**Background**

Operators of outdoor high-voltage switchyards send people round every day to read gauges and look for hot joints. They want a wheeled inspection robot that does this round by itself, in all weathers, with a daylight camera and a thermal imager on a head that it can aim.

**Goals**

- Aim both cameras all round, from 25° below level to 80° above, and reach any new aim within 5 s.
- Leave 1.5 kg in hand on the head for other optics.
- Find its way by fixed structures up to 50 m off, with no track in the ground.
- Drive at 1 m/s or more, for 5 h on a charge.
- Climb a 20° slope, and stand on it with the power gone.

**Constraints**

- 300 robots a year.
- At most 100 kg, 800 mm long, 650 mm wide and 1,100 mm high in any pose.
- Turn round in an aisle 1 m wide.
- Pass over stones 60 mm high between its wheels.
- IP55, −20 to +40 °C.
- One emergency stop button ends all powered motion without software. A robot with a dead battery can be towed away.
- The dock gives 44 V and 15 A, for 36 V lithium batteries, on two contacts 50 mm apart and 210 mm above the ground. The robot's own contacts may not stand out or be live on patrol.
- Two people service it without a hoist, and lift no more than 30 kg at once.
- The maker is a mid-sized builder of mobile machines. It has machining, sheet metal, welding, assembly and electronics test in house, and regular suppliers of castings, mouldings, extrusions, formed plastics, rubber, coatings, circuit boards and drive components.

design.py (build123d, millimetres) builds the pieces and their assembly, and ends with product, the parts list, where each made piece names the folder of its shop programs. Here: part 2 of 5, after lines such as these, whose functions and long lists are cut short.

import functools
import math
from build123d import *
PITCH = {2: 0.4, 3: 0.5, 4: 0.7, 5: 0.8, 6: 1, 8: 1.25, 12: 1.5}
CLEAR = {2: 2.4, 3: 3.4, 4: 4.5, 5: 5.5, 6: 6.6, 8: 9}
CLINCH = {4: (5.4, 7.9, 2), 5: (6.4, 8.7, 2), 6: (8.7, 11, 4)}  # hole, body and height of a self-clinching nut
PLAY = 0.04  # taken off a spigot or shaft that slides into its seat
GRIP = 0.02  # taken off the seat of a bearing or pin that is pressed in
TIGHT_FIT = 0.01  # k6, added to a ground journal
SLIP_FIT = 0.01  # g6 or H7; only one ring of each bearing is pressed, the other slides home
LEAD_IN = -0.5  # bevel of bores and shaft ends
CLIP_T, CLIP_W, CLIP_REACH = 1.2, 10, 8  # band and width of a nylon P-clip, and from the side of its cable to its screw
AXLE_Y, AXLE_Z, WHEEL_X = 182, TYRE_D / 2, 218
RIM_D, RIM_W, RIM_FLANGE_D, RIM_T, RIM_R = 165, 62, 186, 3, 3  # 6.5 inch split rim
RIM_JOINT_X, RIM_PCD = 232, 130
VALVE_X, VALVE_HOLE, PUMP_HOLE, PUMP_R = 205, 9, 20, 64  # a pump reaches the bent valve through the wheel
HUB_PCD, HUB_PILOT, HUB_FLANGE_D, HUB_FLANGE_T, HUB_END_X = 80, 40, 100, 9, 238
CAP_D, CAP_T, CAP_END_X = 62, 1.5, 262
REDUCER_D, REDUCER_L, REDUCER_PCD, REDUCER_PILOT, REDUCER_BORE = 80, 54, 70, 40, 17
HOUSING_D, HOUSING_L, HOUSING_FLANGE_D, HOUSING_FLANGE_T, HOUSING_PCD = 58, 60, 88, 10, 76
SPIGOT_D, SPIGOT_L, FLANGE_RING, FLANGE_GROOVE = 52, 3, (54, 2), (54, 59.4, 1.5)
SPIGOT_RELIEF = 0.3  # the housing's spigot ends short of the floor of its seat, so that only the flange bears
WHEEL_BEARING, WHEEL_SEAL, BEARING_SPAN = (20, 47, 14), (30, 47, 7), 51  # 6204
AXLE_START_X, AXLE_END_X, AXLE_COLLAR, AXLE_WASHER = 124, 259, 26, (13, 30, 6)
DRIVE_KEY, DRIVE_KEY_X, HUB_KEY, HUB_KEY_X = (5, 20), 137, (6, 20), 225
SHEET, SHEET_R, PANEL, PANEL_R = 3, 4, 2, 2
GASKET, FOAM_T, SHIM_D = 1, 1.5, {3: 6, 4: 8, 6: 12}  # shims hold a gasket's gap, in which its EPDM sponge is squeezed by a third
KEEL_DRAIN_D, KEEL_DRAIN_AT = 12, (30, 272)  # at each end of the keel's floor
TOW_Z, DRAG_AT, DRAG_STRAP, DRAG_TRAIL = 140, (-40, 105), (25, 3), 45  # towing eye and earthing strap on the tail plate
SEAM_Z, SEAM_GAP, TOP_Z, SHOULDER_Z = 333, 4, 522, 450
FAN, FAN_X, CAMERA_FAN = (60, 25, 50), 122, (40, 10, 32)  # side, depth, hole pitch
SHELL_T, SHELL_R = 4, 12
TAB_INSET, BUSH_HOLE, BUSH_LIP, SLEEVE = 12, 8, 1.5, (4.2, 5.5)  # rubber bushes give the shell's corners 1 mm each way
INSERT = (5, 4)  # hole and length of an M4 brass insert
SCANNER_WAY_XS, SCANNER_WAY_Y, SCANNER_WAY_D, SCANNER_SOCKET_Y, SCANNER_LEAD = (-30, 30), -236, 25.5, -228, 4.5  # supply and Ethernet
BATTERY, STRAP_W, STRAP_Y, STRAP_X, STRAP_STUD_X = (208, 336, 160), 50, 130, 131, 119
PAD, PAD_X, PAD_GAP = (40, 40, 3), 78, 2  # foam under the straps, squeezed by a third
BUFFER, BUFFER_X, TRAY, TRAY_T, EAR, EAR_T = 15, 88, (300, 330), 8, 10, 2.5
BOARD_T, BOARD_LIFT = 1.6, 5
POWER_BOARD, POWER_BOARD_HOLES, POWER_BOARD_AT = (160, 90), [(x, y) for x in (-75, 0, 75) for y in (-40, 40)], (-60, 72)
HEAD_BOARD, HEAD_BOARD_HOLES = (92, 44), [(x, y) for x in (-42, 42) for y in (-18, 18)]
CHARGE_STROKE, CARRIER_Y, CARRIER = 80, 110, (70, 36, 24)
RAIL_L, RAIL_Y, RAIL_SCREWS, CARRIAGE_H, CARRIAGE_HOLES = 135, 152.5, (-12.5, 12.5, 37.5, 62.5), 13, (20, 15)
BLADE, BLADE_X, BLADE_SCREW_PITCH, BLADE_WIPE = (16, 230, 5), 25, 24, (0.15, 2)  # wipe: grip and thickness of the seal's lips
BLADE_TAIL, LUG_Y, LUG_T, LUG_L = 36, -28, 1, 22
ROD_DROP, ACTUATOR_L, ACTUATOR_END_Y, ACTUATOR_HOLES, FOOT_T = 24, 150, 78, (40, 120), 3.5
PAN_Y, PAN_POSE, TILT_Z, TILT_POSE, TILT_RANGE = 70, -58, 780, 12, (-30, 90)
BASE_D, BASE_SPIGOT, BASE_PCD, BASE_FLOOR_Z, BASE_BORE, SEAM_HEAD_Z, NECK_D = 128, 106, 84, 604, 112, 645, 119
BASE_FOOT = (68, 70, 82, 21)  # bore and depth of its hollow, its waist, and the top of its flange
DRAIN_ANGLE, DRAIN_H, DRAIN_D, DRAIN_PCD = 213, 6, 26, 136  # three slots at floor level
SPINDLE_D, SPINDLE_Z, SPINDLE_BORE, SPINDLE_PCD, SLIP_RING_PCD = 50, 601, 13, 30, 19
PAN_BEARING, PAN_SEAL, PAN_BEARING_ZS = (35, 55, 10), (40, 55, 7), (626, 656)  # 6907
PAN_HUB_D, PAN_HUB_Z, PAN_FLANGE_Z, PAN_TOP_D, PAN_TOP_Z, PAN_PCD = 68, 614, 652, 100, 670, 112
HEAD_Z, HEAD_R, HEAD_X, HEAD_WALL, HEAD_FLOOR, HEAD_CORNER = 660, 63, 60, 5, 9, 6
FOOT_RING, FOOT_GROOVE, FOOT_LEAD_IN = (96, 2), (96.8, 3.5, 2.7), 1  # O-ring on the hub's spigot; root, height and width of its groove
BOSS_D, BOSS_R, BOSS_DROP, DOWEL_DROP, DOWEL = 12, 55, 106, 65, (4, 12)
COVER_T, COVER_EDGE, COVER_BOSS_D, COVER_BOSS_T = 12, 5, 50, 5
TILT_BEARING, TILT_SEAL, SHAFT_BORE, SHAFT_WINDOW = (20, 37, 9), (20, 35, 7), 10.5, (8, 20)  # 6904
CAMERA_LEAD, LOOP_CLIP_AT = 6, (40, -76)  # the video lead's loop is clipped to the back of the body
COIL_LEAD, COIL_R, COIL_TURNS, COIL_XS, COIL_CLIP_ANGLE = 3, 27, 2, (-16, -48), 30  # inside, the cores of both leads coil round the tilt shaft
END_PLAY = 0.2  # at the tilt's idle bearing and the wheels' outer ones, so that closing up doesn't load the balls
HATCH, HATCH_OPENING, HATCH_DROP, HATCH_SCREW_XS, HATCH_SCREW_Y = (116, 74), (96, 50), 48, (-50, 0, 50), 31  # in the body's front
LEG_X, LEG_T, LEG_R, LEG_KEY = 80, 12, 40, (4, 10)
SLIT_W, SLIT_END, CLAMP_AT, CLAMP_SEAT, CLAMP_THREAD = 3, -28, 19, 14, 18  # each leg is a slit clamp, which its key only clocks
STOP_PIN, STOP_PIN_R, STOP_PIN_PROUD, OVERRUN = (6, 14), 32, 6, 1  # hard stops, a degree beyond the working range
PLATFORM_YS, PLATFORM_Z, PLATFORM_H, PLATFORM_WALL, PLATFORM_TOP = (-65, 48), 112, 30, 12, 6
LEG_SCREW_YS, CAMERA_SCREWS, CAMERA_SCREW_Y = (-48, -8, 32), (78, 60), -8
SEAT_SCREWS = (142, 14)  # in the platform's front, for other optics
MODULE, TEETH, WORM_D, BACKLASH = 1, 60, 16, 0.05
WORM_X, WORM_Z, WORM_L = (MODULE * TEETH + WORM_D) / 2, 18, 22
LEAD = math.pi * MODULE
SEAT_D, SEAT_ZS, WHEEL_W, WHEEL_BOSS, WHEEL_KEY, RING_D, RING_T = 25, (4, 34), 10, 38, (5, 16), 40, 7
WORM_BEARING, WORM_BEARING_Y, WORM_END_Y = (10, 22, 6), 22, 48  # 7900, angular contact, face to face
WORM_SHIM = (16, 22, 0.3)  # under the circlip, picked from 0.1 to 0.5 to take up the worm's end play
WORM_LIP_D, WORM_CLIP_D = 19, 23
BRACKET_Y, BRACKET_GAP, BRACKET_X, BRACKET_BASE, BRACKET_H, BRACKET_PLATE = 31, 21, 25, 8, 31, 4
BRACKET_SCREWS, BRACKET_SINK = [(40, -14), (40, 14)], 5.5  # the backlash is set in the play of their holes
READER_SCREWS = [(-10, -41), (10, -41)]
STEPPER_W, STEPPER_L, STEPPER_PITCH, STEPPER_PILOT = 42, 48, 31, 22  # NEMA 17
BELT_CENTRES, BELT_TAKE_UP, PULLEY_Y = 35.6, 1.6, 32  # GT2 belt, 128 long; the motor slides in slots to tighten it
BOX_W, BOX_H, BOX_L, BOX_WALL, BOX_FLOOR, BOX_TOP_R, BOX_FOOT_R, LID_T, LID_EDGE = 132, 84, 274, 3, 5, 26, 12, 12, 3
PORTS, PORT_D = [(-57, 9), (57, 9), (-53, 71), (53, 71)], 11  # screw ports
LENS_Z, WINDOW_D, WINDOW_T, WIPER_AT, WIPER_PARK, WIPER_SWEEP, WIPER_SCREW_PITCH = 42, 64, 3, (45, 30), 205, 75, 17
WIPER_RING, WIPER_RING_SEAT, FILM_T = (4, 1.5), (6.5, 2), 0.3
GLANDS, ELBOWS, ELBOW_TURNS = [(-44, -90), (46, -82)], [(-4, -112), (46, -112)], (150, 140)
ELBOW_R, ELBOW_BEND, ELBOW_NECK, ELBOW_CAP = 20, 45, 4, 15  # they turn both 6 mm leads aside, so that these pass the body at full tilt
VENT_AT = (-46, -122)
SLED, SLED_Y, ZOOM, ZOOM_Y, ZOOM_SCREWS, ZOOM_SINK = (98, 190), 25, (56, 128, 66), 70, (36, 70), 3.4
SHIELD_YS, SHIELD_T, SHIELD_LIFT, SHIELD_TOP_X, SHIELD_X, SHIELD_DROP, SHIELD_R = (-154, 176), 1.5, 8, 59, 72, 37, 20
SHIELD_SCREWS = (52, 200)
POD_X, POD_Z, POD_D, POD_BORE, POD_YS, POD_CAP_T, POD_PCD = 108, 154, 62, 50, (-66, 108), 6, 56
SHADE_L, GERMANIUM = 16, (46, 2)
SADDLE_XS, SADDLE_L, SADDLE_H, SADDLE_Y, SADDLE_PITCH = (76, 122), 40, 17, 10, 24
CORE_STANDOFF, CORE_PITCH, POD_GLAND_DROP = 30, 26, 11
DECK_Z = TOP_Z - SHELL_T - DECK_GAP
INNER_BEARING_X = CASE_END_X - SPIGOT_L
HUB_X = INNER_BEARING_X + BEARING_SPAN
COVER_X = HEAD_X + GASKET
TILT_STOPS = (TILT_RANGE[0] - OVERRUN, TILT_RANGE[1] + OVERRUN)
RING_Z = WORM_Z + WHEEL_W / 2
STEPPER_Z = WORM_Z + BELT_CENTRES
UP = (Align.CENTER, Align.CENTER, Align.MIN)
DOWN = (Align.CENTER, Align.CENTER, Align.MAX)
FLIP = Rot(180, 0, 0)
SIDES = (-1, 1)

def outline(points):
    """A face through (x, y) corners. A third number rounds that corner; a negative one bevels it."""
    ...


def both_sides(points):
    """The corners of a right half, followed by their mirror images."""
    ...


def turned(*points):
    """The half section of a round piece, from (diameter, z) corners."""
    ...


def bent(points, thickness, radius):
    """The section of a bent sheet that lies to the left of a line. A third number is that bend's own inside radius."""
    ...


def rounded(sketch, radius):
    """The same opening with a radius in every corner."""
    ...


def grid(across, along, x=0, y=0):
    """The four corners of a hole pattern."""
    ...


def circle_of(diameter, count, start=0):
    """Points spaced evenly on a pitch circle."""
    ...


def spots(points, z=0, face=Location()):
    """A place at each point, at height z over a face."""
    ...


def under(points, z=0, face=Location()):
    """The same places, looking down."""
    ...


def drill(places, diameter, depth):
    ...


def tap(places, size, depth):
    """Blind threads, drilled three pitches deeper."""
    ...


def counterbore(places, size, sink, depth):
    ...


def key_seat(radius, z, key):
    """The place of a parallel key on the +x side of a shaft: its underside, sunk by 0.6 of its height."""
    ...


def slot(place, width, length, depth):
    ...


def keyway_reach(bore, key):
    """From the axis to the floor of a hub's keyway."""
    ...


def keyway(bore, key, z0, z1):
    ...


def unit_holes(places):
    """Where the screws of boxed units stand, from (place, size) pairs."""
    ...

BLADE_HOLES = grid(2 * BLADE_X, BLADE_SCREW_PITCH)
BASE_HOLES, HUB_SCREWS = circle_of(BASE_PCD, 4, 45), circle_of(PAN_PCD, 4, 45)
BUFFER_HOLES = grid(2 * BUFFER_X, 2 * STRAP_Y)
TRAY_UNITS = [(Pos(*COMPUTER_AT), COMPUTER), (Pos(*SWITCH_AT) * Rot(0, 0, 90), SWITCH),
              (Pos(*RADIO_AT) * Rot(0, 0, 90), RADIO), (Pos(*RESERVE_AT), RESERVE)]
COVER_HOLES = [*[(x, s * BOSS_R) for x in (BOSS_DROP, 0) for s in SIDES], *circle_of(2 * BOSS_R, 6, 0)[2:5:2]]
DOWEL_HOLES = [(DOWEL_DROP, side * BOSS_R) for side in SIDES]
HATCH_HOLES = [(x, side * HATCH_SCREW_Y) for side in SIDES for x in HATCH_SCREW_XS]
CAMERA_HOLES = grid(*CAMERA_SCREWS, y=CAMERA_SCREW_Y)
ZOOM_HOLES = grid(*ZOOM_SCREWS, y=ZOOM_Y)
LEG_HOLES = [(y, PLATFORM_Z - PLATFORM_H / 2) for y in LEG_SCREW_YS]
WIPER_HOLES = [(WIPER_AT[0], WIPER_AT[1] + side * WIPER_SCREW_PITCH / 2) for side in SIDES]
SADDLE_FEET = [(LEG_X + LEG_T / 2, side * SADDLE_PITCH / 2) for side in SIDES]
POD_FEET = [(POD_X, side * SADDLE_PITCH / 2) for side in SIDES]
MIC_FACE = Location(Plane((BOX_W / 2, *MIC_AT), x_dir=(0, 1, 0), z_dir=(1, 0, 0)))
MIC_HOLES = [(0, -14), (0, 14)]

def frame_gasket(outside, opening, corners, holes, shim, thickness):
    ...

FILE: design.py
def make_bearing_housing():
    bore, spigot, seat = WHEEL_BEARING[1] + SLIP_FIT, SPIGOT_D - 0.1, BEARING_SPAN - SPIGOT_L + END_PLAY
    groove, lip, end = FLANGE_GROOVE, BEARING_SPAN - SPIGOT_L + 4, SPIGOT_RELIEF - SPIGOT_L
    with BuildPart() as housing:
        revolve(turned((bore, end, LEAD_IN), (spigot, end, LEAD_IN), (spigot, 0), (HOUSING_FLANGE_D, 0, LEAD_IN),
                       (HOUSING_FLANGE_D, HOUSING_FLANGE_T, LEAD_IN), (HOUSING_D, HOUSING_FLANGE_T, 2), (HOUSING_D, HOUSING_L, -1),
                       (WHEEL_SEAL[1], HOUSING_L, LEAD_IN), (WHEEL_SEAL[1], lip), (41, lip), (41, seat), (bore, seat)))
        revolve(turned((groove[0], 0), (groove[1], 0), (groove[1], groove[2]), (groove[0], groove[2])), mode=Mode.SUBTRACT)
        drill(spots(circle_of(HOUSING_PCD, 4), HOUSING_FLANGE_T), CLEAR[6], HOUSING_FLANGE_T)
    return housing.part


def make_axle(stock=0):
    """z = 0 is the face of the inner bearing; stock is left on the journals until they are ground."""
    seat, width, stub = WHEEL_BEARING[0] + TIGHT_FIT + stock, WHEEL_BEARING[2], REDUCER_BORE - PLAY
    start, shoulder, end = AXLE_START_X - INNER_BEARING_X, HUB_END_X - 1 - INNER_BEARING_X, AXLE_END_X - INNER_BEARING_X
    with BuildPart() as axle:
        revolve(turned((0, start), (stub, start, -1), (stub, -2), (seat, -2, LEAD_IN), (seat, width), (AXLE_COLLAR, width, LEAD_IN),
                       (AXLE_COLLAR, BEARING_SPAN - width, LEAD_IN), (seat, BEARING_SPAN - width), (seat, shoulder, -1),
                       (9, shoulder), (9, shoulder + 3), (12, shoulder + 3), (12, end, -1), (0, end)))
        extrude(*slot(key_seat(REDUCER_BORE / 2, DRIVE_KEY_X - INNER_BEARING_X, DRIVE_KEY), *DRIVE_KEY, 5), mode=Mode.SUBTRACT)
        extrude(*slot(key_seat(WHEEL_BEARING[0] / 2, HUB_KEY_X - INNER_BEARING_X, HUB_KEY), *HUB_KEY, 5), mode=Mode.SUBTRACT)
    return axle.part


def make_wheel_hub(stock=0):
    """Stainless; stock is left on the seal's track until it is plunge ground."""
    bore, track, face, end = WHEEL_BEARING[0] + PLAY, WHEEL_SEAL[0] + stock, RIM_JOINT_X - RIM_T - HUB_X, HUB_END_X - HUB_X
    with BuildPart() as hub:
        revolve(turned((bore, 0, LEAD_IN), (28, 0), (track, 2), (track, face - HUB_FLANGE_T, 1),
                       (HUB_FLANGE_D, face - HUB_FLANGE_T, LEAD_IN), (HUB_FLANGE_D, face, LEAD_IN), (HUB_PILOT - 0.2, face),
                       (HUB_PILOT - 0.2, end, -1), (bore, end, LEAD_IN)))
        keyway(WHEEL_BEARING[0], HUB_KEY, 0, end)
        drill(spots(circle_of(HUB_PCD, 4), face), 8, HUB_FLANGE_T)
    return hub.part


INNER_RIM_DEPTH = RIM_JOINT_X - WHEEL_X + RIM_W / 2
OUTER_RIM_DEPTH = RIM_W - INNER_RIM_DEPTH
VALVE_PLACE = Pos(RIM_D / 2, 0, RIM_JOINT_X - VALVE_X) * Rot(0, 90, 0)


def rim_line(depth):
    """The face of a rim half that meets its twin and the tyre, as (radius, z)."""
    return [(HUB_PILOT / 2, 0), (RIM_D / 2, 0), (RIM_D / 2, depth), (RIM_FLANGE_D / 2, depth)]


def rim_half(depth):
    with BuildPart() as rim:
        revolve(Plane.XZ * bent(rim_line(depth), RIM_T, RIM_R))
        drill(spots(circle_of(HUB_PCD, 4), RIM_T), CLEAR[8], RIM_T)
        drill(spots(circle_of(RIM_PCD, 4, 45), RIM_T), CLEAR[6], RIM_T)
        drill([Pos(PUMP_R, 0, RIM_T)], PUMP_HOLE, RIM_T)
    return rim.part


def make_inner_rim():
    with BuildPart() as rim:
        add(rim_half(INNER_RIM_DEPTH))
        drill([VALVE_PLACE], VALVE_HOLE, 2 * RIM_T)
    return rim.part


def make_outer_rim():
    return rim_half(OUTER_RIM_DEPTH)


CAP_H = CAP_END_X - RIM_JOINT_X - RIM_T
CAP_LINE = [(0, 0), (CAP_D / 2, 0, 5), (CAP_D / 2, CAP_H - CAP_T, CAP_T), (HUB_FLANGE_D / 2, CAP_H - CAP_T)]


def make_wheel_cap():
    """z = 0 is its crown."""
    with BuildPart() as cap:
        revolve(Plane.XZ * bent(CAP_LINE, CAP_T, CAP_T))
        drill(spots(circle_of(HUB_PCD, 4), CAP_H), CLEAR[8], CAP_T)
    return cap.part


# Battery, tray and charging contacts

STRAP_H = BATTERY[2] + PAD_GAP


def make_battery_strap():
    side, top = BATTERY[0] / 2, STRAP_H
    with BuildPart() as strap:
        extrude(Plane.XZ * bent(both_sides([(-STRAP_X, 0), (-side, 0), (-side, top)]), PANEL, PANEL_R), STRAP_W / 2, both=True)
        drill(spots([(s * STRAP_STUD_X, 0) for s in SIDES], PANEL), CLEAR[6], PANEL)
        drill(spots([(s * BUFFER_X, 0) for s in SIDES], top + PANEL), 4, PANEL)
    return strap.part


def make_equipment_plate():
    with BuildPart() as plate:
        with BuildSketch():
            RectangleRounded(*TRAY, 10)
        extrude(amount=TRAY_T)
        drill(spots(BUFFER_HOLES, TRAY_T), CLEAR[4], TRAY_T)
        drill([Pos(0, 0, TRAY_T) * hole for hole in unit_holes(TRAY_UNITS)], 4, TRAY_T)
        drill(spots(POWER_BOARD_HOLES, TRAY_T, Pos(*POWER_BOARD_AT)), 3, TRAY_T)
    return plate.part


def bare_board(size, holes):
    with BuildPart() as board:
        Box(*size, BOARD_T, align=UP)
        drill(spots(holes, BOARD_T), 3.2, BOARD_T)
    return board.part


def make_power_board():
    return bare_board(POWER_BOARD, POWER_BOARD_HOLES)


def make_head_board():
    return bare_board(HEAD_BOARD, HEAD_BOARD_HOLES)


ROD_FACE = Pos(0, CARRIER[1] / 2, CARRIER[2] + CARRIAGE_H - ROD_DROP) * Rot(-90, 0, 0)


def make_contact_carrier():
    with BuildPart() as carrier:
        with BuildSketch():
            RectangleRounded(*CARRIER[:2], 3)
        extrude(amount=CARRIER[2])
        counterbore(under(grid(*CARRIAGE_HOLES)), 3, 11, CARRIER[2])
        drill(under(BLADE_HOLES), 4, CARRIER[2])
        drill([ROD_FACE], CLEAR[4], CARRIER[1])
    return carrier.part


def make_contact_blade():
    """Two screws hold it to the carrier; a bolt clamps the lead's lug to its tail, with only metal in between. It draws out through its seal."""
    half, back = BLADE[0] / 2, -BLADE_TAIL
    with BuildPart() as blade:
        extrude(outline(both_sides([(half, back, 2), (half, back + BLADE[1], 7)])), BLADE[2])
        drill(spots([(0, y) for y in (-BLADE_SCREW_PITCH / 2, BLADE_SCREW_PITCH / 2, LUG_Y)], BLADE[2]), CLEAR[4], BLADE[2])
    return blade.part


# Pan joint

DRAINS, DRAIN_Z = circle_of(DRAIN_PCD, 3, DRAIN_ANGLE), BASE_FLOOR_Z - DECK_Z - 0.5
BASE_THREAD = 13.5  # blind, so that no water runs down it


def make_head_base():
    """z = 0 is the deck; the shell is clamped under its shoulder. What gets past the drip skirt drains 11 below the pan seal."""
    shoulder, floor, seat, seam = (z - DECK_Z for z in (TOP_Z, BASE_FLOOR_Z, SPINDLE_Z, SEAM_HEAD_Z))
    hollow, depth, waist, flange = BASE_FOOT  # it lifts the cameras' view over the scanner's hood
    with BuildPart() as base:
        revolve(turned((hollow, 0, LEAD_IN), (BASE_SPIGOT, 0, -1), (BASE_SPIGOT, shoulder), (BASE_D, shoulder, -1), (BASE_D, flange, -1),
                       (waist, flange, 3), (waist, floor - 6, 3), (BASE_D, floor - 6, -1), (BASE_D, seam, -1),
                       (NECK_D, seam), (NECK_D, seam + 5, LEAD_IN), (BASE_BORE, seam + 5, LEAD_IN), (BASE_BORE, floor, 1),
                       (SPINDLE_D, floor, LEAD_IN), (SPINDLE_D, seat), (SPINDLE_BORE, seat, LEAD_IN), (SPINDLE_BORE, depth, LEAD_IN), (hollow, depth, 2)))
        tap(under(BASE_HOLES), 8, BASE_THREAD)
        counterbore(under(circle_of(SPINDLE_PCD, 4), depth), 6, 6.5, seat - depth)
        drill(under(DRAINS, DRAIN_Z), DRAIN_D, DRAIN_H)
    return base.part


def clip_groove(shaft, groove, z, width):
    return [(shaft, z), (groove, z), (groove, z + width), (shaft, z + width)]


def make_pan_spindle(stock=0):
    """z = 0 is the mounting face of the worm stage."""
    foot, lower, upper = SPINDLE_Z - PAN_TOP_Z, PAN_BEARING_ZS[0] - PAN_TOP_Z, PAN_BEARING_ZS[1] + PAN_BEARING[2] - PAN_TOP_Z
    spigot, journal, seat, top = SPINDLE_D - 0.1, PAN_BEARING[0] - SLIP_FIT + stock, SEAT_D - PLAY, SEAT_ZS[1]
    with BuildPart() as spindle:
        revolve(turned((SPINDLE_BORE, foot, LEAD_IN), (spigot, foot, LEAD_IN), (spigot, foot + 12, LEAD_IN), (PAN_SEAL[0], foot + 12),
                       (PAN_SEAL[0], lower, -1), (journal, lower), *clip_groove(journal, 33, upper, 1.6), (journal, SEAT_ZS[0], -1), (seat, SEAT_ZS[0]),
                       *clip_groove(seat, 23.9, RING_Z + RING_T, 1.3), (seat, top, LEAD_IN), (SPINDLE_BORE, top, LEAD_IN)))
        extrude(*slot(WHEEL_KEY_SEAT, *WHEEL_KEY, 5), mode=Mode.SUBTRACT)
        tap(under(circle_of(SPINDLE_PCD, 4), foot), 6, 14)
        tap(spots(circle_of(SLIP_RING_PCD, 3, 60), top), 2, 5)
    return spindle.part


def make_pan_hub():
    """Bearing carrier and drip skirt; z = 0 is its top, the mounting face of the worm stage."""
    low, flange, head, skirt, clip, lip = (z - PAN_TOP_Z for z in (PAN_HUB_Z, PAN_FLANGE_Z, HEAD_Z, SEAM_HEAD_Z + 2, PAN_BEARING_ZS[0],
                                                                   PAN_BEARING_ZS[1] + PAN_BEARING[2]))
    bore, spigot, (root, lift, width) = PAN_BEARING[1] - GRIP, PAN_TOP_D - PLAY, FOOT_GROOVE
    with BuildPart() as hub:
        revolve(turned((bore, low, LEAD_IN), (PAN_HUB_D, low, -1), (PAN_HUB_D, flange), (NECK_D + 2, flange), (NECK_D + 2, skirt), (BASE_D, skirt, LEAD_IN),
                       (BASE_D, head, -1), (spigot, head), *clip_groove(spigot, root, head + lift, width), (spigot, 0, LEAD_IN), (49, 0, LEAD_IN),
                       (49, lip), (bore, lip), *clip_groove(bore, 58, clip - 2.15, 2.15)[::-1]))
        counterbore(under(HUB_SCREWS, flange), 4, 4.5, head - flange)
        drill(spots(BRACKET_SCREWS), CLEAR[5], -flange)
        tap(spots(READER_SCREWS), 3, 8)
    return hub.part


def spacer_ring(bore, outside):
    length = PAN_BEARING_ZS[1] - PAN_BEARING_ZS[0] - PAN_BEARING[2]
    with BuildPart() as spacer:
        revolve(turned((bore, 0), (outside, 0, LEAD_IN), (outside, length, LEAD_IN), (bore, length)))
    return spacer.part


def make_bearing_spacer():
    return spacer_ring(49, PAN_BEARING[1] - 0.2)


def make_spindle_spacer():
    """Between the inner rings, so that the two bearings are one stack on the spindle."""
    return spacer_ring(PAN_BEARING[0] + 0.2, 41)


# Head body and covers: z along the tilt axis, x downward

HEAD_DROP = TILT_Z - HEAD_Z


def head_outline():
    with BuildSketch() as profile:
        add(outline([(0, -HEAD_R), (HEAD_DROP, -HEAD_R, HEAD_CORNER), (HEAD_DROP, HEAD_R, HEAD_CORNER), (0, HEAD_R)]))
        Circle(HEAD_R)
    return profile.sketch


def head_room():
    """The inside of the body, between its screw bosses."""
    inner, floor = HEAD_R - HEAD_WALL, HEAD_DROP - HEAD_FLOOR
    with BuildSketch() as room:
        add(outline([(0, -inner), (floor, -inner), (floor, inner), (0, inner)]))
        Circle(inner)
        with Locations(*COVER_HOLES, *DOWEL_HOLES):
            Circle(BOSS_D / 2, mode=Mode.SUBTRACT)
        with Locations(*[(BOSS_DROP, side * BOSS_R) for side in SIDES]):
            Rectangle(BOSS_D, BOSS_D, align=(Align.MIN, Align.CENTER), mode=Mode.SUBTRACT)
    return rounded(room.sketch, 3)


HEAD_FOOT, HEAD_FOOT_BORE = Pos(HEAD_DROP, 0, 0) * Rot(0, 90, 0), HEAD_DROP - BOSS_DROP + BOSS_D
HATCH_FACE = Location(Plane((HATCH_DROP, -HEAD_R, 0), x_dir=(0, 0, 1), z_dir=(0, -1, 0)))
HATCH_DEPTH = HEAD_R - BOSS_R + BOSS_D / 2 + 1
LEAD_CLIP_REACH, COIL_END_X = CAMERA_LEAD / 2 + CLIP_REACH, sum(COIL_XS) / 2
LOOP_CLIP_FACE = Location(Plane((-LOOP_CLIP_AT[1] - LEAD_CLIP_REACH, HEAD_R, -LOOP_CLIP_AT[0]), x_dir=(-1, 0, 0), z_dir=(0, 1, 0)))
COIL_CLIP_FACE = Rot(0, 0, COIL_CLIP_ANGLE) * Location(Plane((-HEAD_R, 0, LEAD_CLIP_REACH - COIL_END_X), x_dir=(0, 0, 1), z_dir=(-1, 0, 0)))
LOOP_CLIP_THREAD = 8


def head_extrusion(stock=0):
    """Stock is left under the foot until it is faced."""
    flat = HEAD_R - HEAD_CORNER
    with BuildPart() as length:
        extrude(head_outline(), HEAD_X, both=True)
        if stock:
            extrude(outline([(HEAD_DROP, -flat), (HEAD_DROP + stock, 2 * stock - flat), (HEAD_DROP + stock, flat - 2 * stock), (HEAD_DROP, flat)]), HEAD_X, both=True)
        extrude(head_room(), HEAD_X, both=True, mode=Mode.SUBTRACT)
    return length.part


def make_head_body():
    with BuildPart() as body:
        add(head_extrusion())
        drill([HEAD_FOOT], PAN_TOP_D, HEAD_FOOT_BORE)
        revolve(HEAD_FOOT * turned((0, 0), (PAN_TOP_D + 2 * FOOT_LEAD_IN, 0), (PAN_TOP_D, -FOOT_LEAD_IN), (0, -FOOT_LEAD_IN)), Axis.X, mode=Mode.SUBTRACT)
        drill(spots(HUB_SCREWS, 0, HEAD_FOOT), 4, HEAD_FLOOR)
        tap(spots(COVER_HOLES, HEAD_X) + under(COVER_HOLES, -HEAD_X), 4, 11)
        drill(spots(DOWEL_HOLES, HEAD_X) + under(DOWEL_HOLES, -HEAD_X), DOWEL[0], 8)
        with BuildSketch(Plane(HATCH_FACE)):
            RectangleRounded(*HATCH_OPENING, 6.5)
        extrude(amount=-HATCH_DEPTH, mode=Mode.SUBTRACT)
        drill(spots(HATCH_HOLES, 0, HATCH_FACE), 3, HEAD_WALL)
        tap([LOOP_CLIP_FACE], 4, LOOP_CLIP_THREAD)  # blind, in the rib of a dowel
        drill([COIL_CLIP_FACE], 4, HEAD_WALL + 1)
    return body.part


def make_head_hatch():
    """It carries the head board, and is plugged up in front of its opening before it is screwed on."""
    with BuildPart() as hatch:
        with BuildSketch():
            RectangleRounded(*HATCH, 6)
        extrude(amount=SHEET)
        drill(spots(HATCH_HOLES, SHEET), CLEAR[3], SHEET)
        drill(spots(HEAD_BOARD_HOLES, SHEET), 3, SHEET)
    return hatch.part


def make_hatch_gasket():
    return frame_gasket(HATCH, HATCH_OPENING, (6, 6.5), HATCH_HOLES, SHIM_D[3], FOAM_T)


def make_cover_gasket():
    with BuildPart() as gasket:
        extrude(head_outline(), FOAM_T)
        extrude(head_room(), FOAM_T, mode=Mode.SUBTRACT)
        drill(spots(COVER_HOLES, FOAM_T), SHIM_D[4], FOAM_T)
        drill(spots(DOWEL_HOLES, FOAM_T), CLEAR[4], FOAM_T)
    return gasket.part


def stop_pins(side):
    """Where the pin of a cradle leg meets those of a cover."""
    beside = 2 * math.degrees(math.asin(STOP_PIN[0] / 2 / STOP_PIN_R))
    return [circle_of(2 * STOP_PIN_R, 1, 180 - side * angle)[0] for angle in (TILT_STOPS[0] - beside, TILT_STOPS[1] + beside)]


def cover_blank(side):
    """A side cover with its bearing and seal seats; z = 0 is its inner face."""
    outside, seat = -COVER_T - COVER_BOSS_T, TILT_BEARING[1] - GRIP
    with BuildPart() as cover:
        extrude(head_outline(), -COVER_T)
        fillet(cover.edges().group_by(Axis.Z)[0], COVER_EDGE)
        Cylinder(COVER_BOSS_D / 2, -outside, align=DOWN)
        revolve(turned((0, 0), (seat + 1, 0), (seat, -0.5), (seat, -TILT_BEARING[2]), (TILT_SEAL[1] - 3, -TILT_BEARING[2]),
                       (TILT_SEAL[1] - 3, outside + TILT_SEAL[2]), (TILT_SEAL[1], outside + TILT_SEAL[2]), (TILT_SEAL[1], outside + 0.5),
                       (TILT_SEAL[1] + 1, outside), (0, outside)), mode=Mode.SUBTRACT)
        counterbore(under(COVER_HOLES, -COVER_T), 4, 5, COVER_T)
        drill(spots(DOWEL_HOLES), DOWEL[0] + PLAY, 6)
        drill(under(stop_pins(side), -COVER_T), STOP_PIN[0] - GRIP, STOP_PIN[1] - STOP_PIN_PROUD)
    return cover.part


def make_drive_cover():
    with BuildPart() as cover:
        add(cover_blank(1))
        counterbore(under(BRACKET_SCREWS, -COVER_T), 5, BRACKET_SINK, COVER_T)
        tap(spots(READER_SCREWS), 3, 7.5)
    return cover.part


IDLE_POCKET = (78, 88, 7, 68)  # length, width, depth, and drop from the tilt axis


def make_idle_cover():
    with BuildPart() as cover:
        add(cover_blank(-1))
        with BuildSketch():
            with Locations((IDLE_POCKET[3], 0)):
                RectangleRounded(*IDLE_POCKET[:2], 10)
        extrude(amount=-IDLE_POCKET[2], mode=Mode.SUBTRACT)
    return cover.part


# Worm stage

WHEEL_KEY_SEAT = key_seat(SEAT_D / 2, (SEAT_ZS[0] + RING_Z) / 2, WHEEL_KEY)
STEPPER_FACE = Pos(WORM_X, BRACKET_Y - BRACKET_PLATE, STEPPER_Z) * Rot(-90, 0, 0)
WORM_AXIS = Pos(WORM_X, 0, WORM_Z) * Rot(-90, 0, 0)
PRESSURE_ANGLE = math.radians(20)


def tooth_gap(height):
    """What the worm's thread sweeps out of the wheel at this height over the worm's axis; the gap lies on +x."""
    pitch, slope = MODULE * TEETH / 2, math.tan(PRESSURE_ANGLE)
    root, crest = math.sqrt((WORM_D / 2 + 1.5 * MODULE) ** 2 - height ** 2), WORM_D / 2 - 1.8 * MODULE

    def flank(reach, side):
        r, over = math.hypot(reach, height), WORM_D / 2 - reach
        across = LEAD * math.atan2(height, reach) / math.tau + side * (LEAD / 4 + BACKLASH / 2 - (r - WORM_D / 2) * slope)
        contact = -over / (LEAD * height / math.tau / r ** 2 + side * slope * reach / r)
        return Vector(pitch + over, contact, WORM_Z + height).rotate(Axis.Z, math.degrees((across - contact) / pitch))

    down, up = ([flank(root + (crest - root) * k / 4, side) for k in range(5)][::side] for side in SIDES)
    return Wire([Edge.make_spline(down), Edge.make_line(down[-1], up[0]), Edge.make_spline(up), Edge.make_line(up[-1], down[0])])


def make_worm_wheel():
    """A stock wheel, throated and hobbed radially, so that its teeth wrap round the worm and bear along lines."""
    low, outside = WORM_Z - WHEEL_W / 2, MODULE * (TEETH + 3)
    gap = Solid.make_loft([tooth_gap(k * (WHEEL_W + 1) / 6) for k in range(-3, 4)])
    with BuildPart() as wheel:
        revolve(turned((0, SEAT_ZS[0]), (WHEEL_BOSS, SEAT_ZS[0], LEAD_IN), (WHEEL_BOSS, low), (outside, low), (outside, RING_Z), (0, RING_Z)))
        with Locations((0, 0, WORM_Z)):
            Torus(WORM_X, WORM_D / 2 - MODULE, rotation=(0, 0, 180 / TEETH), mode=Mode.SUBTRACT)
        with PolarLocations(0, TEETH):
            add(gap, mode=Mode.SUBTRACT)
        revolve(turned((0, SEAT_ZS[0]), (SEAT_D + 1, SEAT_ZS[0]), (SEAT_D, SEAT_ZS[0] + 0.5), (SEAT_D, RING_Z - 0.5), (SEAT_D + 1, RING_Z), (0, RING_Z)),
                mode=Mode.SUBTRACT)
        keyway(SEAT_D, WHEEL_KEY, SEAT_ZS[0], RING_Z)
    return wheel.part


WORM_TIP, WORM_ROOT = WORM_D + 2 * MODULE, WORM_D - 2.5 * MODULE
WORM_FLAT = (3.5, PULLEY_Y + 3.5, 6)  # for the pulley's set screw: height over the axis, place and length

WORM_ROOT_GAP = LEAD / 2 - 2.5 * MODULE * math.tan(PRESSURE_ANGLE)


def worm_blank(stock=0):
    journal, relief = WORM_BEARING[0] + TIGHT_FIT + stock, WORM_ROOT - 0.4
    end, run = WORM_BEARING_Y + WORM_BEARING[2], WORM_L / 2
    return turned((0, -end), (journal, -end, LEAD_IN), (journal, -WORM_BEARING_Y), (relief, -WORM_BEARING_Y), (relief, -run), (WORM_TIP, -run), (WORM_TIP, run),
                  (relief, run), (relief, WORM_BEARING_Y), (journal, WORM_BEARING_Y), (journal, end + 0.5, LEAD_IN), (8 - PLAY, end + 0.5),
                  (8 - PLAY, WORM_END_Y, LEAD_IN), (0, WORM_END_Y))


def make_worm():
    """One right-hand start, hardened and polished; at a lead angle of 3.6 degrees it locks itself at rest, so the head has no brakes."""
    top, turns = WORM_TIP / 2 + 0.2, math.ceil(WORM_L / 2 / LEAD) + 1
    flare = WORM_ROOT_GAP / 2 + (top - WORM_ROOT / 2) * math.tan(PRESSURE_ANGLE)
    gap = Plane.XZ * outline([(WORM_ROOT / 2, -WORM_ROOT_GAP / 2), (top, -flare), (top, flare), (WORM_ROOT / 2, WORM_ROOT_GAP / 2)])
    one_turn = Solid.sweep(gap, Wire([Edge.make_helix(LEAD, LEAD, WORM_D / 2)]), is_frenet=True)
    with BuildPart() as worm:
        revolve(worm_blank())
        for k in range(-turns, turns):
            add(Pos(0, 0, k * LEAD) * one_turn, mode=Mode.SUBTRACT)
        with Locations((WORM_FLAT[0], 0, WORM_FLAT[1])):
            Box(1, 8, WORM_FLAT[2], align=(Align.MIN, Align.CENTER, Align.CENTER), mode=Mode.SUBTRACT)
    return worm.part


WORM_LIP_Y = WORM_BEARING_Y + WORM_BEARING[2]
WORM_GROOVE_Y = WORM_LIP_Y + WORM_SHIM[2] - 0.1


def make_worm_bracket():
    plate, top = BRACKET_Y - BRACKET_PLATE, STEPPER_Z + STEPPER_W / 2
    inner, bore = WORM_X - STEPPER_W / 2, WORM_BEARING[1] + SLIP_FIT
    side = [(-BRACKET_Y, 0), (BRACKET_Y, 0), (BRACKET_Y, top), (plate, top), (plate, BRACKET_H), (BRACKET_GAP, BRACKET_H), (BRACKET_GAP, BRACKET_BASE),
            (-BRACKET_GAP, BRACKET_BASE), (-BRACKET_GAP, BRACKET_H), (-BRACKET_Y, BRACKET_H)]
    with BuildPart() as bracket:
        extrude(Plane.YZ.offset(inner) * outline(side), STEPPER_W)
        with Locations((inner, 0, 0)):
            Box(2 * (BRACKET_X - inner), 2 * BRACKET_Y, 2 * (BRACKET_H + 1), mode=Mode.SUBTRACT)  # room for the wheel
        revolve(WORM_AXIS * turned((0, -BRACKET_Y), (WORM_LIP_D, -BRACKET_Y), (WORM_LIP_D, -WORM_LIP_Y), (bore, -WORM_LIP_Y),
                                   *clip_groove(bore, WORM_CLIP_D, WORM_GROOVE_Y, 1.1), (bore, BRACKET_Y - 0.5), (bore + 1, BRACKET_Y), (0, BRACKET_Y)),
                Axis((WORM_X, 0, WORM_Z), (0, 1, 0)), mode=Mode.SUBTRACT)
        with BuildSketch(Plane(STEPPER_FACE)):
            SlotCenterToCenter(BELT_TAKE_UP, STEPPER_PILOT + 0.1, rotation=90)
            with Locations(*grid(STEPPER_PITCH, STEPPER_PITCH)):
                RectangleRounded(CLEAR[3], CLEAR[3] + BELT_TAKE_UP, 1.5)
        extrude(amount=BRACKET_PLATE, mode=Mode.SUBTRACT)
        drill(under(BRACKET_SCREWS), 5, BRACKET_BASE)
    return bracket.part


# Tilt joint

SHAFT_END, IDLE_SHOULDER = LEG_X + LEG_T, 2 * COVER_X - END_PLAY
LEG_KEY_SEATS = [key_seat(TILT_BEARING[0] / 2, COVER_X + side * (LEG_X + LEG_T / 2), LEG_KEY) for side in SIDES]
SHAFT_WINDOWS = [Location(Plane((0, 0, COVER_X - x), x_dir=(0, 0, 1), z_dir=(-1, 0, 0))) for x in COIL_XS]


def make_tilt_shaft(stock=0):
    """Hollow, with a window for each cable; z = 0 is the mounting face of the worm stage."""
    near, far, journal, seat = COVER_X - SHAFT_END, COVER_X + SHAFT_END, TILT_BEARING[0] - SLIP_FIT + stock, SEAT_D - PLAY
    with BuildPart() as shaft:
        revolve(turned((SHAFT_BORE, near), (journal, near, -1), (journal, 0), (24, 0), (24, 1), (30, 1, LEAD_IN), (30, SEAT_ZS[0], LEAD_IN), (seat, SEAT_ZS[0]),
                       *clip_groove(seat, 23.9, RING_Z + RING_T, 1.3), (seat, SEAT_ZS[1]), (24, SEAT_ZS[1] + 1), (24, IDLE_SHOULDER, LEAD_IN),
                       (journal, IDLE_SHOULDER), (journal, far, -1), (SHAFT_BORE, far)))
        drill([Pos(0, 0, far), Pos(0, 0, near) * FLIP], 12, 10)  # M12 x 1.5 for the glands
        extrude(*slot(WHEEL_KEY_SEAT, *WHEEL_KEY, 5), mode=Mode.SUBTRACT)
        for seat in LEG_KEY_SEATS:
            extrude(*slot(seat, *LEG_KEY, 4), mode=Mode.SUBTRACT)
        for window in SHAFT_WINDOWS:
            extrude(*slot(window, *SHAFT_WINDOW, 15), mode=Mode.SUBTRACT)
    return shaft.part


LEG_TOP = Pos(0, PLATFORM_Z, LEG_T / 2) * Rot(-90, 0, 0)
LEG_TOP_HOLES = [(SADDLE_Y + y, 0) for _, y in SADDLE_FEET]
CLAMP_FACE = Pos(CLAMP_AT, -CLAMP_SEAT, LEG_T / 2) * Rot(90, 0, 0)


def leg_blank():
    back, front = PLATFORM_YS
    with BuildPart() as leg:
        with BuildSketch():
            add(outline([(LEG_R, 0), (front, PLATFORM_Z - PLATFORM_H, 30), (front, PLATFORM_Z, 2), (back, PLATFORM_Z, 2),
                         (back, PLATFORM_Z - PLATFORM_H, 8), (-LEG_R, 50, 25), (-LEG_R, 0)]))
            Circle(LEG_R)
            add(outline([(CLAMP_AT - 7, -CLAMP_SEAT, 1.5), (CLAMP_AT - 7, -LEG_R), (LEG_R, -LEG_R), (LEG_R, -CLAMP_SEAT)]), mode=Mode.SUBTRACT)
        extrude(amount=LEG_T)
    return leg.part


def make_cradle_leg():
    """The M6 screw draws the slit shut, so that the leg grips the shaft with some 30 N m and has no play on it."""
    with BuildPart() as leg:
        add(leg_blank())
        with BuildSketch():
            Circle((TILT_BEARING[0] + SLIP_FIT) / 2)
            Rectangle(LEG_KEY[0], keyway_reach(TILT_BEARING[0], LEG_KEY), align=(Align.CENTER, Align.MAX))
            SlotCenterPoint(((SLIT_END + LEG_R + SLIT_W) / 2, 0), (SLIT_END, 0), SLIT_W)
        extrude(amount=LEG_T, mode=Mode.SUBTRACT)
        drill(spots(LEG_HOLES, LEG_T), CLEAR[5], LEG_T)
        drill(spots([(0, STOP_PIN_R)], LEG_T), STOP_PIN[0] - GRIP, LEG_T)
        tap(spots(LEG_TOP_HOLES, 0, LEG_TOP), 4, 9)
        drill([CLAMP_FACE], CLEAR[6], CLAMP_SEAT)
        tap([CLAMP_FACE], 6, CLAMP_SEAT + CLAMP_THREAD)
    return leg.part


PLATFORM_ENDS = [Pos(side * LEG_X, y, -PLATFORM_H / 2) * Rot(0, side * 90, 0) for side in SIDES for y in LEG_SCREW_YS]
SEAT_HOLES = spots(grid(*SEAT_SCREWS), 0, Pos(0, PLATFORM_YS[1], -PLATFORM_H / 2) * Rot(-90, 0, 0))


def make_platform():
    """z = 0 is its top."""
    back, front = PLATFORM_YS
    with BuildPart() as platform:
        with Locations((0, (back + front) / 2)):
            Box(2 * LEG_X, front - back, PLATFORM_H, align=DOWN)
        with BuildSketch(Plane.XY.offset(-PLATFORM_TOP)):
            with Locations((0, (back + front) / 2)):
                RectangleRounded(2 * (LEG_X - PLATFORM_WALL - 6), front - back - 8, 10)
        extrude(amount=-PLATFORM_H, mode=Mode.SUBTRACT)
        drill(spots(CAMERA_HOLES), CLEAR[5], PLATFORM_TOP)
        tap(PLATFORM_ENDS + SEAT_HOLES, 5, 11)
    return platform.part


# Camera housings; z = 0 is the top of the platform

def box_outline(inset=0):
    return outline(both_sides([(BOX_W / 2 - inset, inset, BOX_FOOT_R - inset), (BOX_W / 2 - inset, BOX_H - inset, BOX_TOP_R - inset)]))


def box_room():
    """The inside of the extrusion, between its screw ports and the two ribs under the roof."""
    with BuildSketch() as room:
        add(box_outline(BOX_WALL))
        with Locations(*PORTS):
            Circle(PORT_D / 2, mode=Mode.SUBTRACT)
        Rectangle(BOX_W, 2 * BOX_FLOOR, mode=Mode.SUBTRACT)
        with Locations(*[(side * SHIELD_SCREWS[0] / 2, BOX_H - BOX_WALL) for side in SIDES]):
            Rectangle(12, 2 * BOX_WALL, mode=Mode.SUBTRACT)
    return rounded(room.sketch, 1)


def make_camera_box():
    with BuildPart() as box:
        extrude(Plane.XZ * box_outline(), BOX_L / 2, both=True)
        extrude(Plane.XZ * box_room(), BOX_L / 2, both=True, mode=Mode.SUBTRACT)
        end = Location(Plane.XZ)
        drill(spots(PORTS, BOX_L / 2, end), 4 - PITCH[4], BOX_L)
        drill(spots(PORTS, BOX_L / 2, end) + under(PORTS, -BOX_L / 2, end), 4, 12)
        drill(under(CAMERA_HOLES), CLEAR[5], BOX_FLOOR)
        drill(under(GLANDS + ELBOWS), 12, BOX_FLOOR)  # M12 x 1.5
        drill(under([VENT_AT]), 8, BOX_FLOOR)
        drill(spots(grid(*SHIELD_SCREWS), BOX_H), 4, 2 * BOX_WALL)
        drill(spots(MIC_HOLES, 0, MIC_FACE), 3, BOX_WALL)
        drill([MIC_FACE], 6, BOX_WALL)
    return box.part


def make_box_gasket():
    with BuildPart() as gasket:
        extrude(box_outline(), FOAM_T)
        extrude(box_room(), FOAM_T, mode=Mode.SUBTRACT)
        drill(spots(PORTS, FOAM_T), SHIM_D[4], FOAM_T)
    return gasket.part


LID_POCKET = (96, 62, 8)


def lid_blank():
    with BuildPart() as lid:
        extrude(box_outline(), LID_T)
        fillet(lid.edges().group_by(Axis.Z)[-1], LID_EDGE)
        counterbore(spots(PORTS, LID_T), 4, 5, LID_T)
    return lid.part


def make_rear_lid():
    with BuildPart() as lid:
        add(lid_blank())
        with BuildSketch():
            with Locations((0, BOX_H / 2)):
                RectangleRounded(*LID_POCKET[:2], 12)
        extrude(amount=LID_POCKET[2], mode=Mode.SUBTRACT)
    return lid.part


def make_front_lid():
    with BuildPart() as lid:
        add(lid_blank())
        drill(spots([(0, LENS_Z)], LID_T), WINDOW_D + 0.3, WINDOW_T)
        drill(spots([(0, LENS_Z)], LID_T), WINDOW_D - 8, LID_T)
        drill(spots([WIPER_AT], LID_T), CLEAR[4], LID_T)
        drill(under([WIPER_AT]), *WIPER_RING_SEAT)
        drill(spots(WIPER_HOLES, LID_T), CLEAR[3], LID_T)
    return lid.part


SLED_BACK = SLED_Y - SLED[1] / 2
SLED_WALL = Location(Plane((0, SLED_BACK, 33), x_dir=(1, 0, 0), z_dir=(0, -1, 0)))
CAMERA_FAN_HOLES, STANDOFF = grid(CAMERA_FAN[2], CAMERA_FAN[2]), (4.2, 12)
CAMERA_FAN_FACE = SLED_WALL * FLIP * Pos(0, 0, STANDOFF[1])
TERMINALS, CAMERA_SWITCH = (70, 22, 14, 8, 0), (70, 22, 14, 4, 0)  # their sockets face the rear lid, 50 inside it
WALL_UNITS = [(SLED_WALL * Pos(0, -13), TERMINALS), (SLED_WALL * Pos(0, 13), CAMERA_SWITCH)]


def make_camera_sled():
    with BuildPart() as sled:
        extrude(Plane.YZ * bent([(SLED_BACK, 58), (SLED_BACK, 0), (SLED_BACK + SLED[1], 0)], SHEET, SHEET_R), SLED[0] / 2, both=True)
        drill(spots(CAMERA_HOLES, SHEET), CLINCH[5][0], SHEET)
        drill(unit_holes(WALL_UNITS), 4, SHEET)
        with Locations(*under(ZOOM_HOLES)):
            CounterSinkHole(CLEAR[3] / 2, ZOOM_SINK, SHEET, 90)
        drill(spots(CAMERA_FAN_HOLES, 0, SLED_WALL), STANDOFF[0], SHEET)
    return sled.part


def make_sunshield():
    """z = 0 is the underside of its roof."""
    with BuildPart() as shield:
        line = both_sides([(SHIELD_X, SHIELD_T - SHIELD_DROP), (SHIELD_TOP_X, SHIELD_T)])
        extrude(Plane.XZ.offset(-SHIELD_YS[1]) * bent(line, SHIELD_T, SHIELD_R), SHIELD_YS[1] - SHIELD_YS[0])
        drill(spots(grid(*SHIELD_SCREWS), SHIELD_T), CLEAR[4], SHIELD_T)
    return shield.part


def make_saddle():
    with BuildPart() as saddle:
        with BuildSketch(Plane.XZ):
            add(outline([(SADDLE_XS[0], 0), (SADDLE_XS[1], 0, -4), (SADDLE_XS[1], SADDLE_H), (SADDLE_XS[0], SADDLE_H)]))
            with Locations((POD_X, POD_Z - PLATFORM_Z)):
                Circle(POD_D / 2, mode=Mode.SUBTRACT)
        extrude(amount=SADDLE_L / 2, both=True)
        counterbore(spots(SADDLE_FEET, SADDLE_H), 4, 8, SADDLE_H)
        drill(under(POD_FEET), CLEAR[4], SADDLE_H)
    return saddle.part


POD_L = POD_YS[1] - POD_YS[0] - POD_CAP_T
POD_SCREWS = [Pos(0, POD_D / 2, SADDLE_Y + y - POD_YS[0] - POD_CAP_T) * Rot(-90, 0, 0) for _, y in POD_FEET]
POD_CAP_HOLES = circle_of(POD_PCD, 3, 30)
CORE_HOLES = [(side * CORE_PITCH / 2, -8) for side in SIDES]


def make_thermal_tube():
    """z = 0 is its rear end, +y is down; the front runs on past the window as a sunshade."""
    window = POD_L - SHADE_L
    with BuildPart() as tube:
        revolve(turned((POD_BORE, 0, -1), (POD_D, 0, LEAD_IN), (POD_D, POD_L, 1.5), (POD_D - 5, POD_L), (POD_D - 5, window), (GERMANIUM[0] + 0.2, window),
                       (GERMANIUM[0] + 0.2, window - GERMANIUM[1]), (40, window - GERMANIUM[1]), (40, window - 6), (POD_BORE, window - 6)))
        tap(under(POD_CAP_HOLES), 3, 8)
        drill(POD_SCREWS, 4, 7)
    return tube.part


def make_thermal_cap():
    spigot = POD_BORE - 0.1
    with BuildPart() as cap:
        revolve(turned((0, -POD_CAP_T), (POD_D, -POD_CAP_T, -1), (POD_D, 0), (spigot, 0), *clip_groove(spigot, 46.8, 2.5, 2.7), (spigot, 8, -1), (0, 8)))
        drill(under(POD_CAP_HOLES + CORE_HOLES, -POD_CAP_T), CLEAR[3], POD_CAP_T + 8)
        drill(under([(0, POD_GLAND_DROP)], -POD_CAP_T), 12, POD_CAP_T + 8)  # M12 x 1.5
    return cap.part


FORK_Z, FORK_SLOT, FORK_TIP = SEAT_ZS[1] + 6, (5.8, 14), 9  # loose on the rotor's flats, so that it passes on torque and no side load


def make_slip_ring_fork():
    """Turns the slip ring's rotor with the head, so that its leads don't have to. Its slot is open: it slides onto the flats from the side, under the leads."""
    foot, reach = RING_Z + RING_T, READER_SCREWS[0][1]
    with BuildPart() as fork:
        extrude(Plane.YZ * bent([(reach - 6, foot), (reach + 10, foot), (reach + 10, FORK_Z), (FORK_TIP, FORK_Z)], 1, 1), 15, both=True)
        drill(spots(READER_SCREWS, foot + 1), CLEAR[3], 1)
        with Locations((0, FORK_TIP, FORK_Z)):
            Box(*FORK_SLOT, 1, align=(Align.CENTER, Align.MAX, Align.MIN), mode=Mode.SUBTRACT)
    return fork.part


# Standard parts

SOCKET_KEY = {2: 1.5, 3: 2.5, 4: 3, 5: 4, 6: 5, 8: 6}
HEADS = {"ISO4762": {2: (3.8, 2), 3: (5.5, 3), 4: (7, 4), 5: (8.5, 5), 6: (10, 6), 8: (13, 8)},
         "ISO7380": {3: (5.7, 1.65), 4: (7.6, 2.2), 5: (9.5, 2.75), 6: (10.5, 3.3), 8: (14, 4.4)}, "ISO10642": {3: (6.72, 1.86), 8: (17.92, 4.96)}}
# Every screw without a lock nut has a patch that locks and seals its thread. Those whose clearance holes lead from the weather into a sealed
# room (case, reducer, deck, shell, bracket, camera, wiper and core screws) also have a sealing ring under the head, which isn't drawn
SCREWS = {
    "Case screw": ("ISO4762", 6, 55), "Reducer screw": ("ISO4762", 5, 14), "Flange screw": ("ISO4762", 6, 20), "Wheel bolt": ("ISO7380", 8, 16),
    "Rim bolt": ("ISO7380", 6, 16), "Belly screw": ("ISO7380", 4, 16), "Post screw": ("ISO7380", 8, 20), "Deck screw": ("ISO10642", 8, 30),
    "Band screw": ("ISO4762", 5, 14), "Shelf screw": ("ISO7380", 5, 12), "Shell screw": ("ISO7380", 4, 20), "Unit screw": ("ISO4762", 4, 8),
    "Tray screw": ("ISO7380", 4, 12), "Equipment screw": ("ISO4762", 4, 12), "Power board screw": ("ISO4762", 3, 16), "Hatch screw": ("ISO7380", 3, 10),
    "Fan screw": ("ISO7380", 4, 40), "Rail screw": ("ISO4762", 3, 8), "Door screw": ("ISO7380", 4, 8), "Earth screw": ("ISO7380", 5, 16),
    "Lug screw": ("ISO4762", 4, 12), "Clamp screw": ("ISO4762", 6, 30), "Bond screw": ("ISO4762", 5, 10), "Loop clip screw": ("ISO7380", 4, 8),
    "Coil clip screw": ("ISO7380", 4, 16),
    "Carrier screw": ("ISO4762", 3, 16), "Blade screw": ("ISO4762", 4, 25), "Rod screw": ("ISO4762", 4, 45), "Scanner screw": ("ISO7380", 6, 12),
    "Shoe screw": ("ISO7380", 6, 20), "Base screw": ("ISO4762", 8, 20), "Spindle screw": ("ISO4762", 6, 20), "Hub screw": ("ISO4762", 4, 12),
    "Slip ring screw": ("ISO4762", 2, 6), "Reader screw": ("ISO4762", 3, 35), "Pan bracket screw": ("ISO4762", 5, 25),
    "Tilt bracket screw": ("ISO4762", 5, 14), "Stepper screw": ("ISO4762", 3, 8), "Cover screw": ("ISO4762", 4, 16), "Leg screw": ("ISO7380", 5, 20),
    "Seat screw": ("ISO7380", 5, 10),
    "Camera screw": ("ISO4762", 5, 16), "Lid screw": ("ISO4762", 4, 16), "Zoom screw": ("ISO10642", 3, 8), "Camera fan screw": ("ISO4762", 3, 16),
    "Wiper screw": ("ISO7380", 3, 16), "Shield screw": ("ISO7380", 4, 16), "Microphone screw": ("ISO7380", 3, 14), "Saddle screw": ("ISO4762", 4, 16),
    "Pod screw": ("ISO4762", 4, 16), "Lamp screw": ("ISO4762", 4, 20), "Cap screw": ("ISO4762", 3, 12), "Core screw": ("ISO4762", 3, 50)}


@functools.cache
def make_screw(kind, size, length):
    across, high = HEADS[kind][size]
    head = {"ISO4762": [(size, 0), (across, 0), (across, high, -0.1 * size), (0, high)],
            "ISO7380": [(size, 0), (across, 0), (across, 0.2 * high), (0.85 * across, 0.6 * high), (0.55 * across, high), (0, high)],
            "ISO10642": [(size, -high), (across, 0), (0, 0)]}[kind]
    with BuildPart() as screw:
        revolve(turned((0, -length), (size, -length, -0.1 * size), *head))
        with BuildSketch(Plane.XY.offset(head[-1][1])):
            RegularPolygon(SOCKET_KEY[size] / 2 * (1 if kind == "ISO4762" else 0.8), 6, major_radius=False)
        extrude(amount=-0.6 * high, mode=Mode.SUBTRACT)
    return screw.part


def make_set_screw(size, length):
    with BuildPart() as screw:
        revolve(turned((0, -length), (size, -length, -0.1 * size), (size, 0), (0, 0)))
        with BuildSketch():
            RegularPolygon(size / 4, 6, major_radius=False)
        extrude(amount=-size / 2, mode=Mode.SUBTRACT)
    return screw.part


def make_ring(bore, outside, height):
    """A washer, spacer or sleeve; with no bore, a pin or a pane."""
    with BuildPart() as ring:
        revolve(turned((bore, 0), (outside, 0), (outside, height), (bore, height)))
    return ring.part


def make_nut(size, flats, height, collar=0):
    with BuildPart() as nut:
        with BuildSketch():
            RegularPolygon(flats / 2, 6, major_radius=False, rotation=30)
        extrude(amount=height)
        Cylinder(0.45 * flats, height + collar, align=UP)
        drill([Pos(0, 0, height + collar)], size, height + collar)
    return nut.part


def make_flange_nut():
    """M6, without its serrations"""
    with BuildPart() as nut:
        add(make_nut(6, 10, 6))
        revolve(turned((6, 0), (14.2, 0), (14.2, 1.1), (9.8, 2), (6, 2)))
    return nut.part


def make_eye_bolt():
    with BuildPart() as bolt:
        revolve(turned((0, -13), (8, -13, -0.8), (8, 0), (20, 0), (20, 2.7), (0, 6)))
        with Locations((0, 0, 18.5)):
            Torus(14, 4, rotation=(90, 0, 0))
    return bolt.part


def make_clinch_nut(size):
    shank, body, height = CLINCH[size]
    with BuildPart() as nut:
        revolve(turned((size, -0.9), (shank, -0.9), (shank, 0), (body, 0), (body, height), (size, height)))
    return nut.part


def make_insert():
    with BuildPart() as insert:
        Cylinder(INSERT[0] / 2, INSERT[1], align=DOWN)
        drill([Location()], 4, INSERT[1])
    return insert.part


def make_key(width, length):
    with BuildPart() as key:
        extrude(*slot(Location(), width, length, width))
    return key.part


def make_inner_ring(bore, outside, width):
    return make_ring(bore, bore + 0.32 * (outside - bore), width)


def make_outer_ring(bore, outside, width):
    """With the balls and both seals."""
    inside = bore + 0.335 * (outside - bore)
    with BuildPart() as ring:
        revolve(turned((inside, 0), (outside, 0, -0.3), (outside, width, -0.3), (inside, width)))
    return ring.part


def make_shaft_seal(shaft, outside, width):
    """The air side lies on z = 0."""
    with BuildPart() as seal:
        revolve(turned((shaft + 3, 0), (outside, 0, -0.5), (outside, width, -0.5), (outside - 4, width), (outside - 4, 2), (shaft + 5, 2),
                       (shaft + 5, width - 0.5), (shaft + 2.5, width - 0.5), (shaft, width - 2), (shaft + 3, 2), (shaft, 0.5)))
    return seal.part


def make_circlip(groove, width, thickness):
    """A negative width lies inside a bore."""
    with BuildPart() as clip:
        with BuildSketch():
            Circle(max(groove / 2, groove / 2 + width))
            Circle(min(groove / 2, groove / 2 + width), mode=Mode.SUBTRACT)
            Rectangle(0.15 * groove, groove, align=(Align.CENTER, Align.MAX), mode=Mode.SUBTRACT)
        extrude(amount=thickness)
    return clip.part


def make_o_ring(bore, cord):
    with BuildPart() as ring:
        Torus((bore + cord) / 2, cord / 2)
    return ring.part


def make_gland(size):
    """The M12 ones are drawn open, before their caps are drawn down on the cable"""
    bore, seal, cap, height, thread = {12: (7, 7, 16.7, 22, 8), 25: (17, SCANNER_LEAD, 30, 28, 15)}[size]
    with BuildPart() as gland:
        revolve(turned((bore, -thread), (size, -thread), (size, 5.5), (cap, 5.5), (cap, height, 4), (bore, height)))
        add(make_nut(bore, size + 3, 3.5))
        if seal < bore:
            add(Pos(0, 0, height / 2) * make_ring(seal, bore, height / 2))  # the split insert
    return gland.part


ELBOW_END = Pos(ELBOW_R, 0, ELBOW_NECK) * Rot(0, ELBOW_BEND, 0) * Pos(-ELBOW_R, 0, 0)


def make_elbow_gland():
    """A swept elbow, clocked by its own counter nut; the cable leaves toward +x."""
    with BuildPart() as elbow:
        revolve(turned((7, -8), (12, -8), (12, ELBOW_NECK), (7, ELBOW_NECK)))
        add(make_nut(7, 15, 3.5))
        with BuildSketch(Plane.XY.offset(ELBOW_NECK)):
            Circle(6)
            Circle(3.5, mode=Mode.SUBTRACT)
        revolve(axis=Axis((ELBOW_R, 0, ELBOW_NECK), (0, 1, 0)), revolution_arc=ELBOW_BEND)
        revolve(ELBOW_END * turned((7, 0), (15, 0), (15, ELBOW_CAP, 3), (7, ELBOW_CAP)), Axis.Z.located(ELBOW_END))
    return elbow.part


def clip_eye(cable):
    """Where the cable lies in a P-clip, from the foot of its screw; it runs along y."""
    return Pos(-cable / 2 - CLIP_REACH, 0, cable / 2 + CLIP_T)


def make_clip(cable):
    """A P-clip, drawn shut."""
    x, _, z = clip_eye(cable).position
    with BuildPart() as clip:
        with BuildSketch(Plane.XZ):
            add(outline([(x, 0), (CLIP_W / 2, 0), (CLIP_W / 2, 2 * CLIP_T), (x, 2 * CLIP_T)]))
            with Locations((x, z)):
                Circle(z)
                Circle(cable / 2, mode=Mode.SUBTRACT)
        extrude(amount=CLIP_W / 2, both=True)
        drill([FLIP], 4.4, 2 * CLIP_T)
    return clip.part


def make_shaft_grommet():
    """Fills a window of the tilt shaft, and holds the lead clear of its edges; z = 0 is the shaft's axis."""
    width, length = SHAFT_WINDOW
    with BuildPart() as grommet:
        extrude(*slot(Pos(0, 0, 8), width, length, 4))
        extrude(*slot(Pos(0, 0, 12), width + 2, length + 2, 1.5))
        drill([Pos(0, 0, 13.5)], COIL_LEAD + 1, 5.5)
    return grommet.part


def make_drain_valve():
    """Its lips, drawn shut, open outward under a few millimetres of water; z = 0 is the outside of the sheet."""
    with BuildPart() as valve:
        revolve(turned((0, -5), (4, -5), (10, -1.5), (16, -1.5, 0.7), (16, 0), (KEEL_DRAIN_D, 0), (KEEL_DRAIN_D, SHEET), (14, SHEET), (13, SHEET + 1),
                       (8, SHEET + 1), (8, -1), (0, -4.5)))
    return valve.part


def make_drag_strap():
    """It hangs from its screw at the origin toward -y, and trails on the ground."""
    width, thickness = DRAG_STRAP
    with BuildPart() as strap:
        extrude(Plane.YZ * bent([(-DRAG_AT[1], DRAG_TRAIL), (-DRAG_AT[1], 0), (width / 2, 0)], thickness, 30), width / 2, both=True)
        drill([FLIP], CLEAR[5], thickness)
    return strap.part


def make_grommet(hole, bore, lip, sheet):
    with BuildPart() as grommet:
        revolve(turned((bore, -2), (lip, -2, 1), (lip, 0), (hole, 0), (hole, sheet), (lip, sheet), (lip, sheet + 2, 1), (bore, sheet + 2)))
    return grommet.part


def make_shell_bush():
    """z = 0 is the shell's outer face."""
    with BuildPart() as bush:
        revolve(turned((SLEEVE[1], BUSH_LIP), (11, BUSH_LIP, 1), (11, 0), (BUSH_HOLE, 0), (BUSH_HOLE, -SHELL_T), (12, -SHELL_T), (12, -TAB_INSET, -1),
                       (SLEEVE[1], -TAB_INSET)))
    return bush.part


def make_lug(size):
    """A crimped ring terminal; the lead leaves toward -y."""
    with BuildPart() as lug:
        with BuildSketch():
            Circle(size / 2 + 2.5)
            Rectangle(5, LUG_L / 2 + 1, align=(Align.CENTER, Align.MAX))
            Circle(size / 2 + 0.15, mode=Mode.SUBTRACT)
        extrude(amount=LUG_T)
        with Locations((0, -LUG_L, 3)):
            Cylinder(2.8, LUG_L / 2, rotation=(-90, 0, 0), align=UP)
    return lug.part


def make_pad():
    with BuildPart() as pad:
        Box(*PAD, align=DOWN)
    return pad.part


def make_buffer():
    with BuildPart() as buffer:
        Cylinder(BUFFER / 2, BUFFER, align=UP)
        drill([Pos(0, 0, BUFFER), FLIP], 4, 5)
    return buffer.part


PULLEY_SCREW = Pos(8, 0, 3.5) * Rot(0, 90, 0)
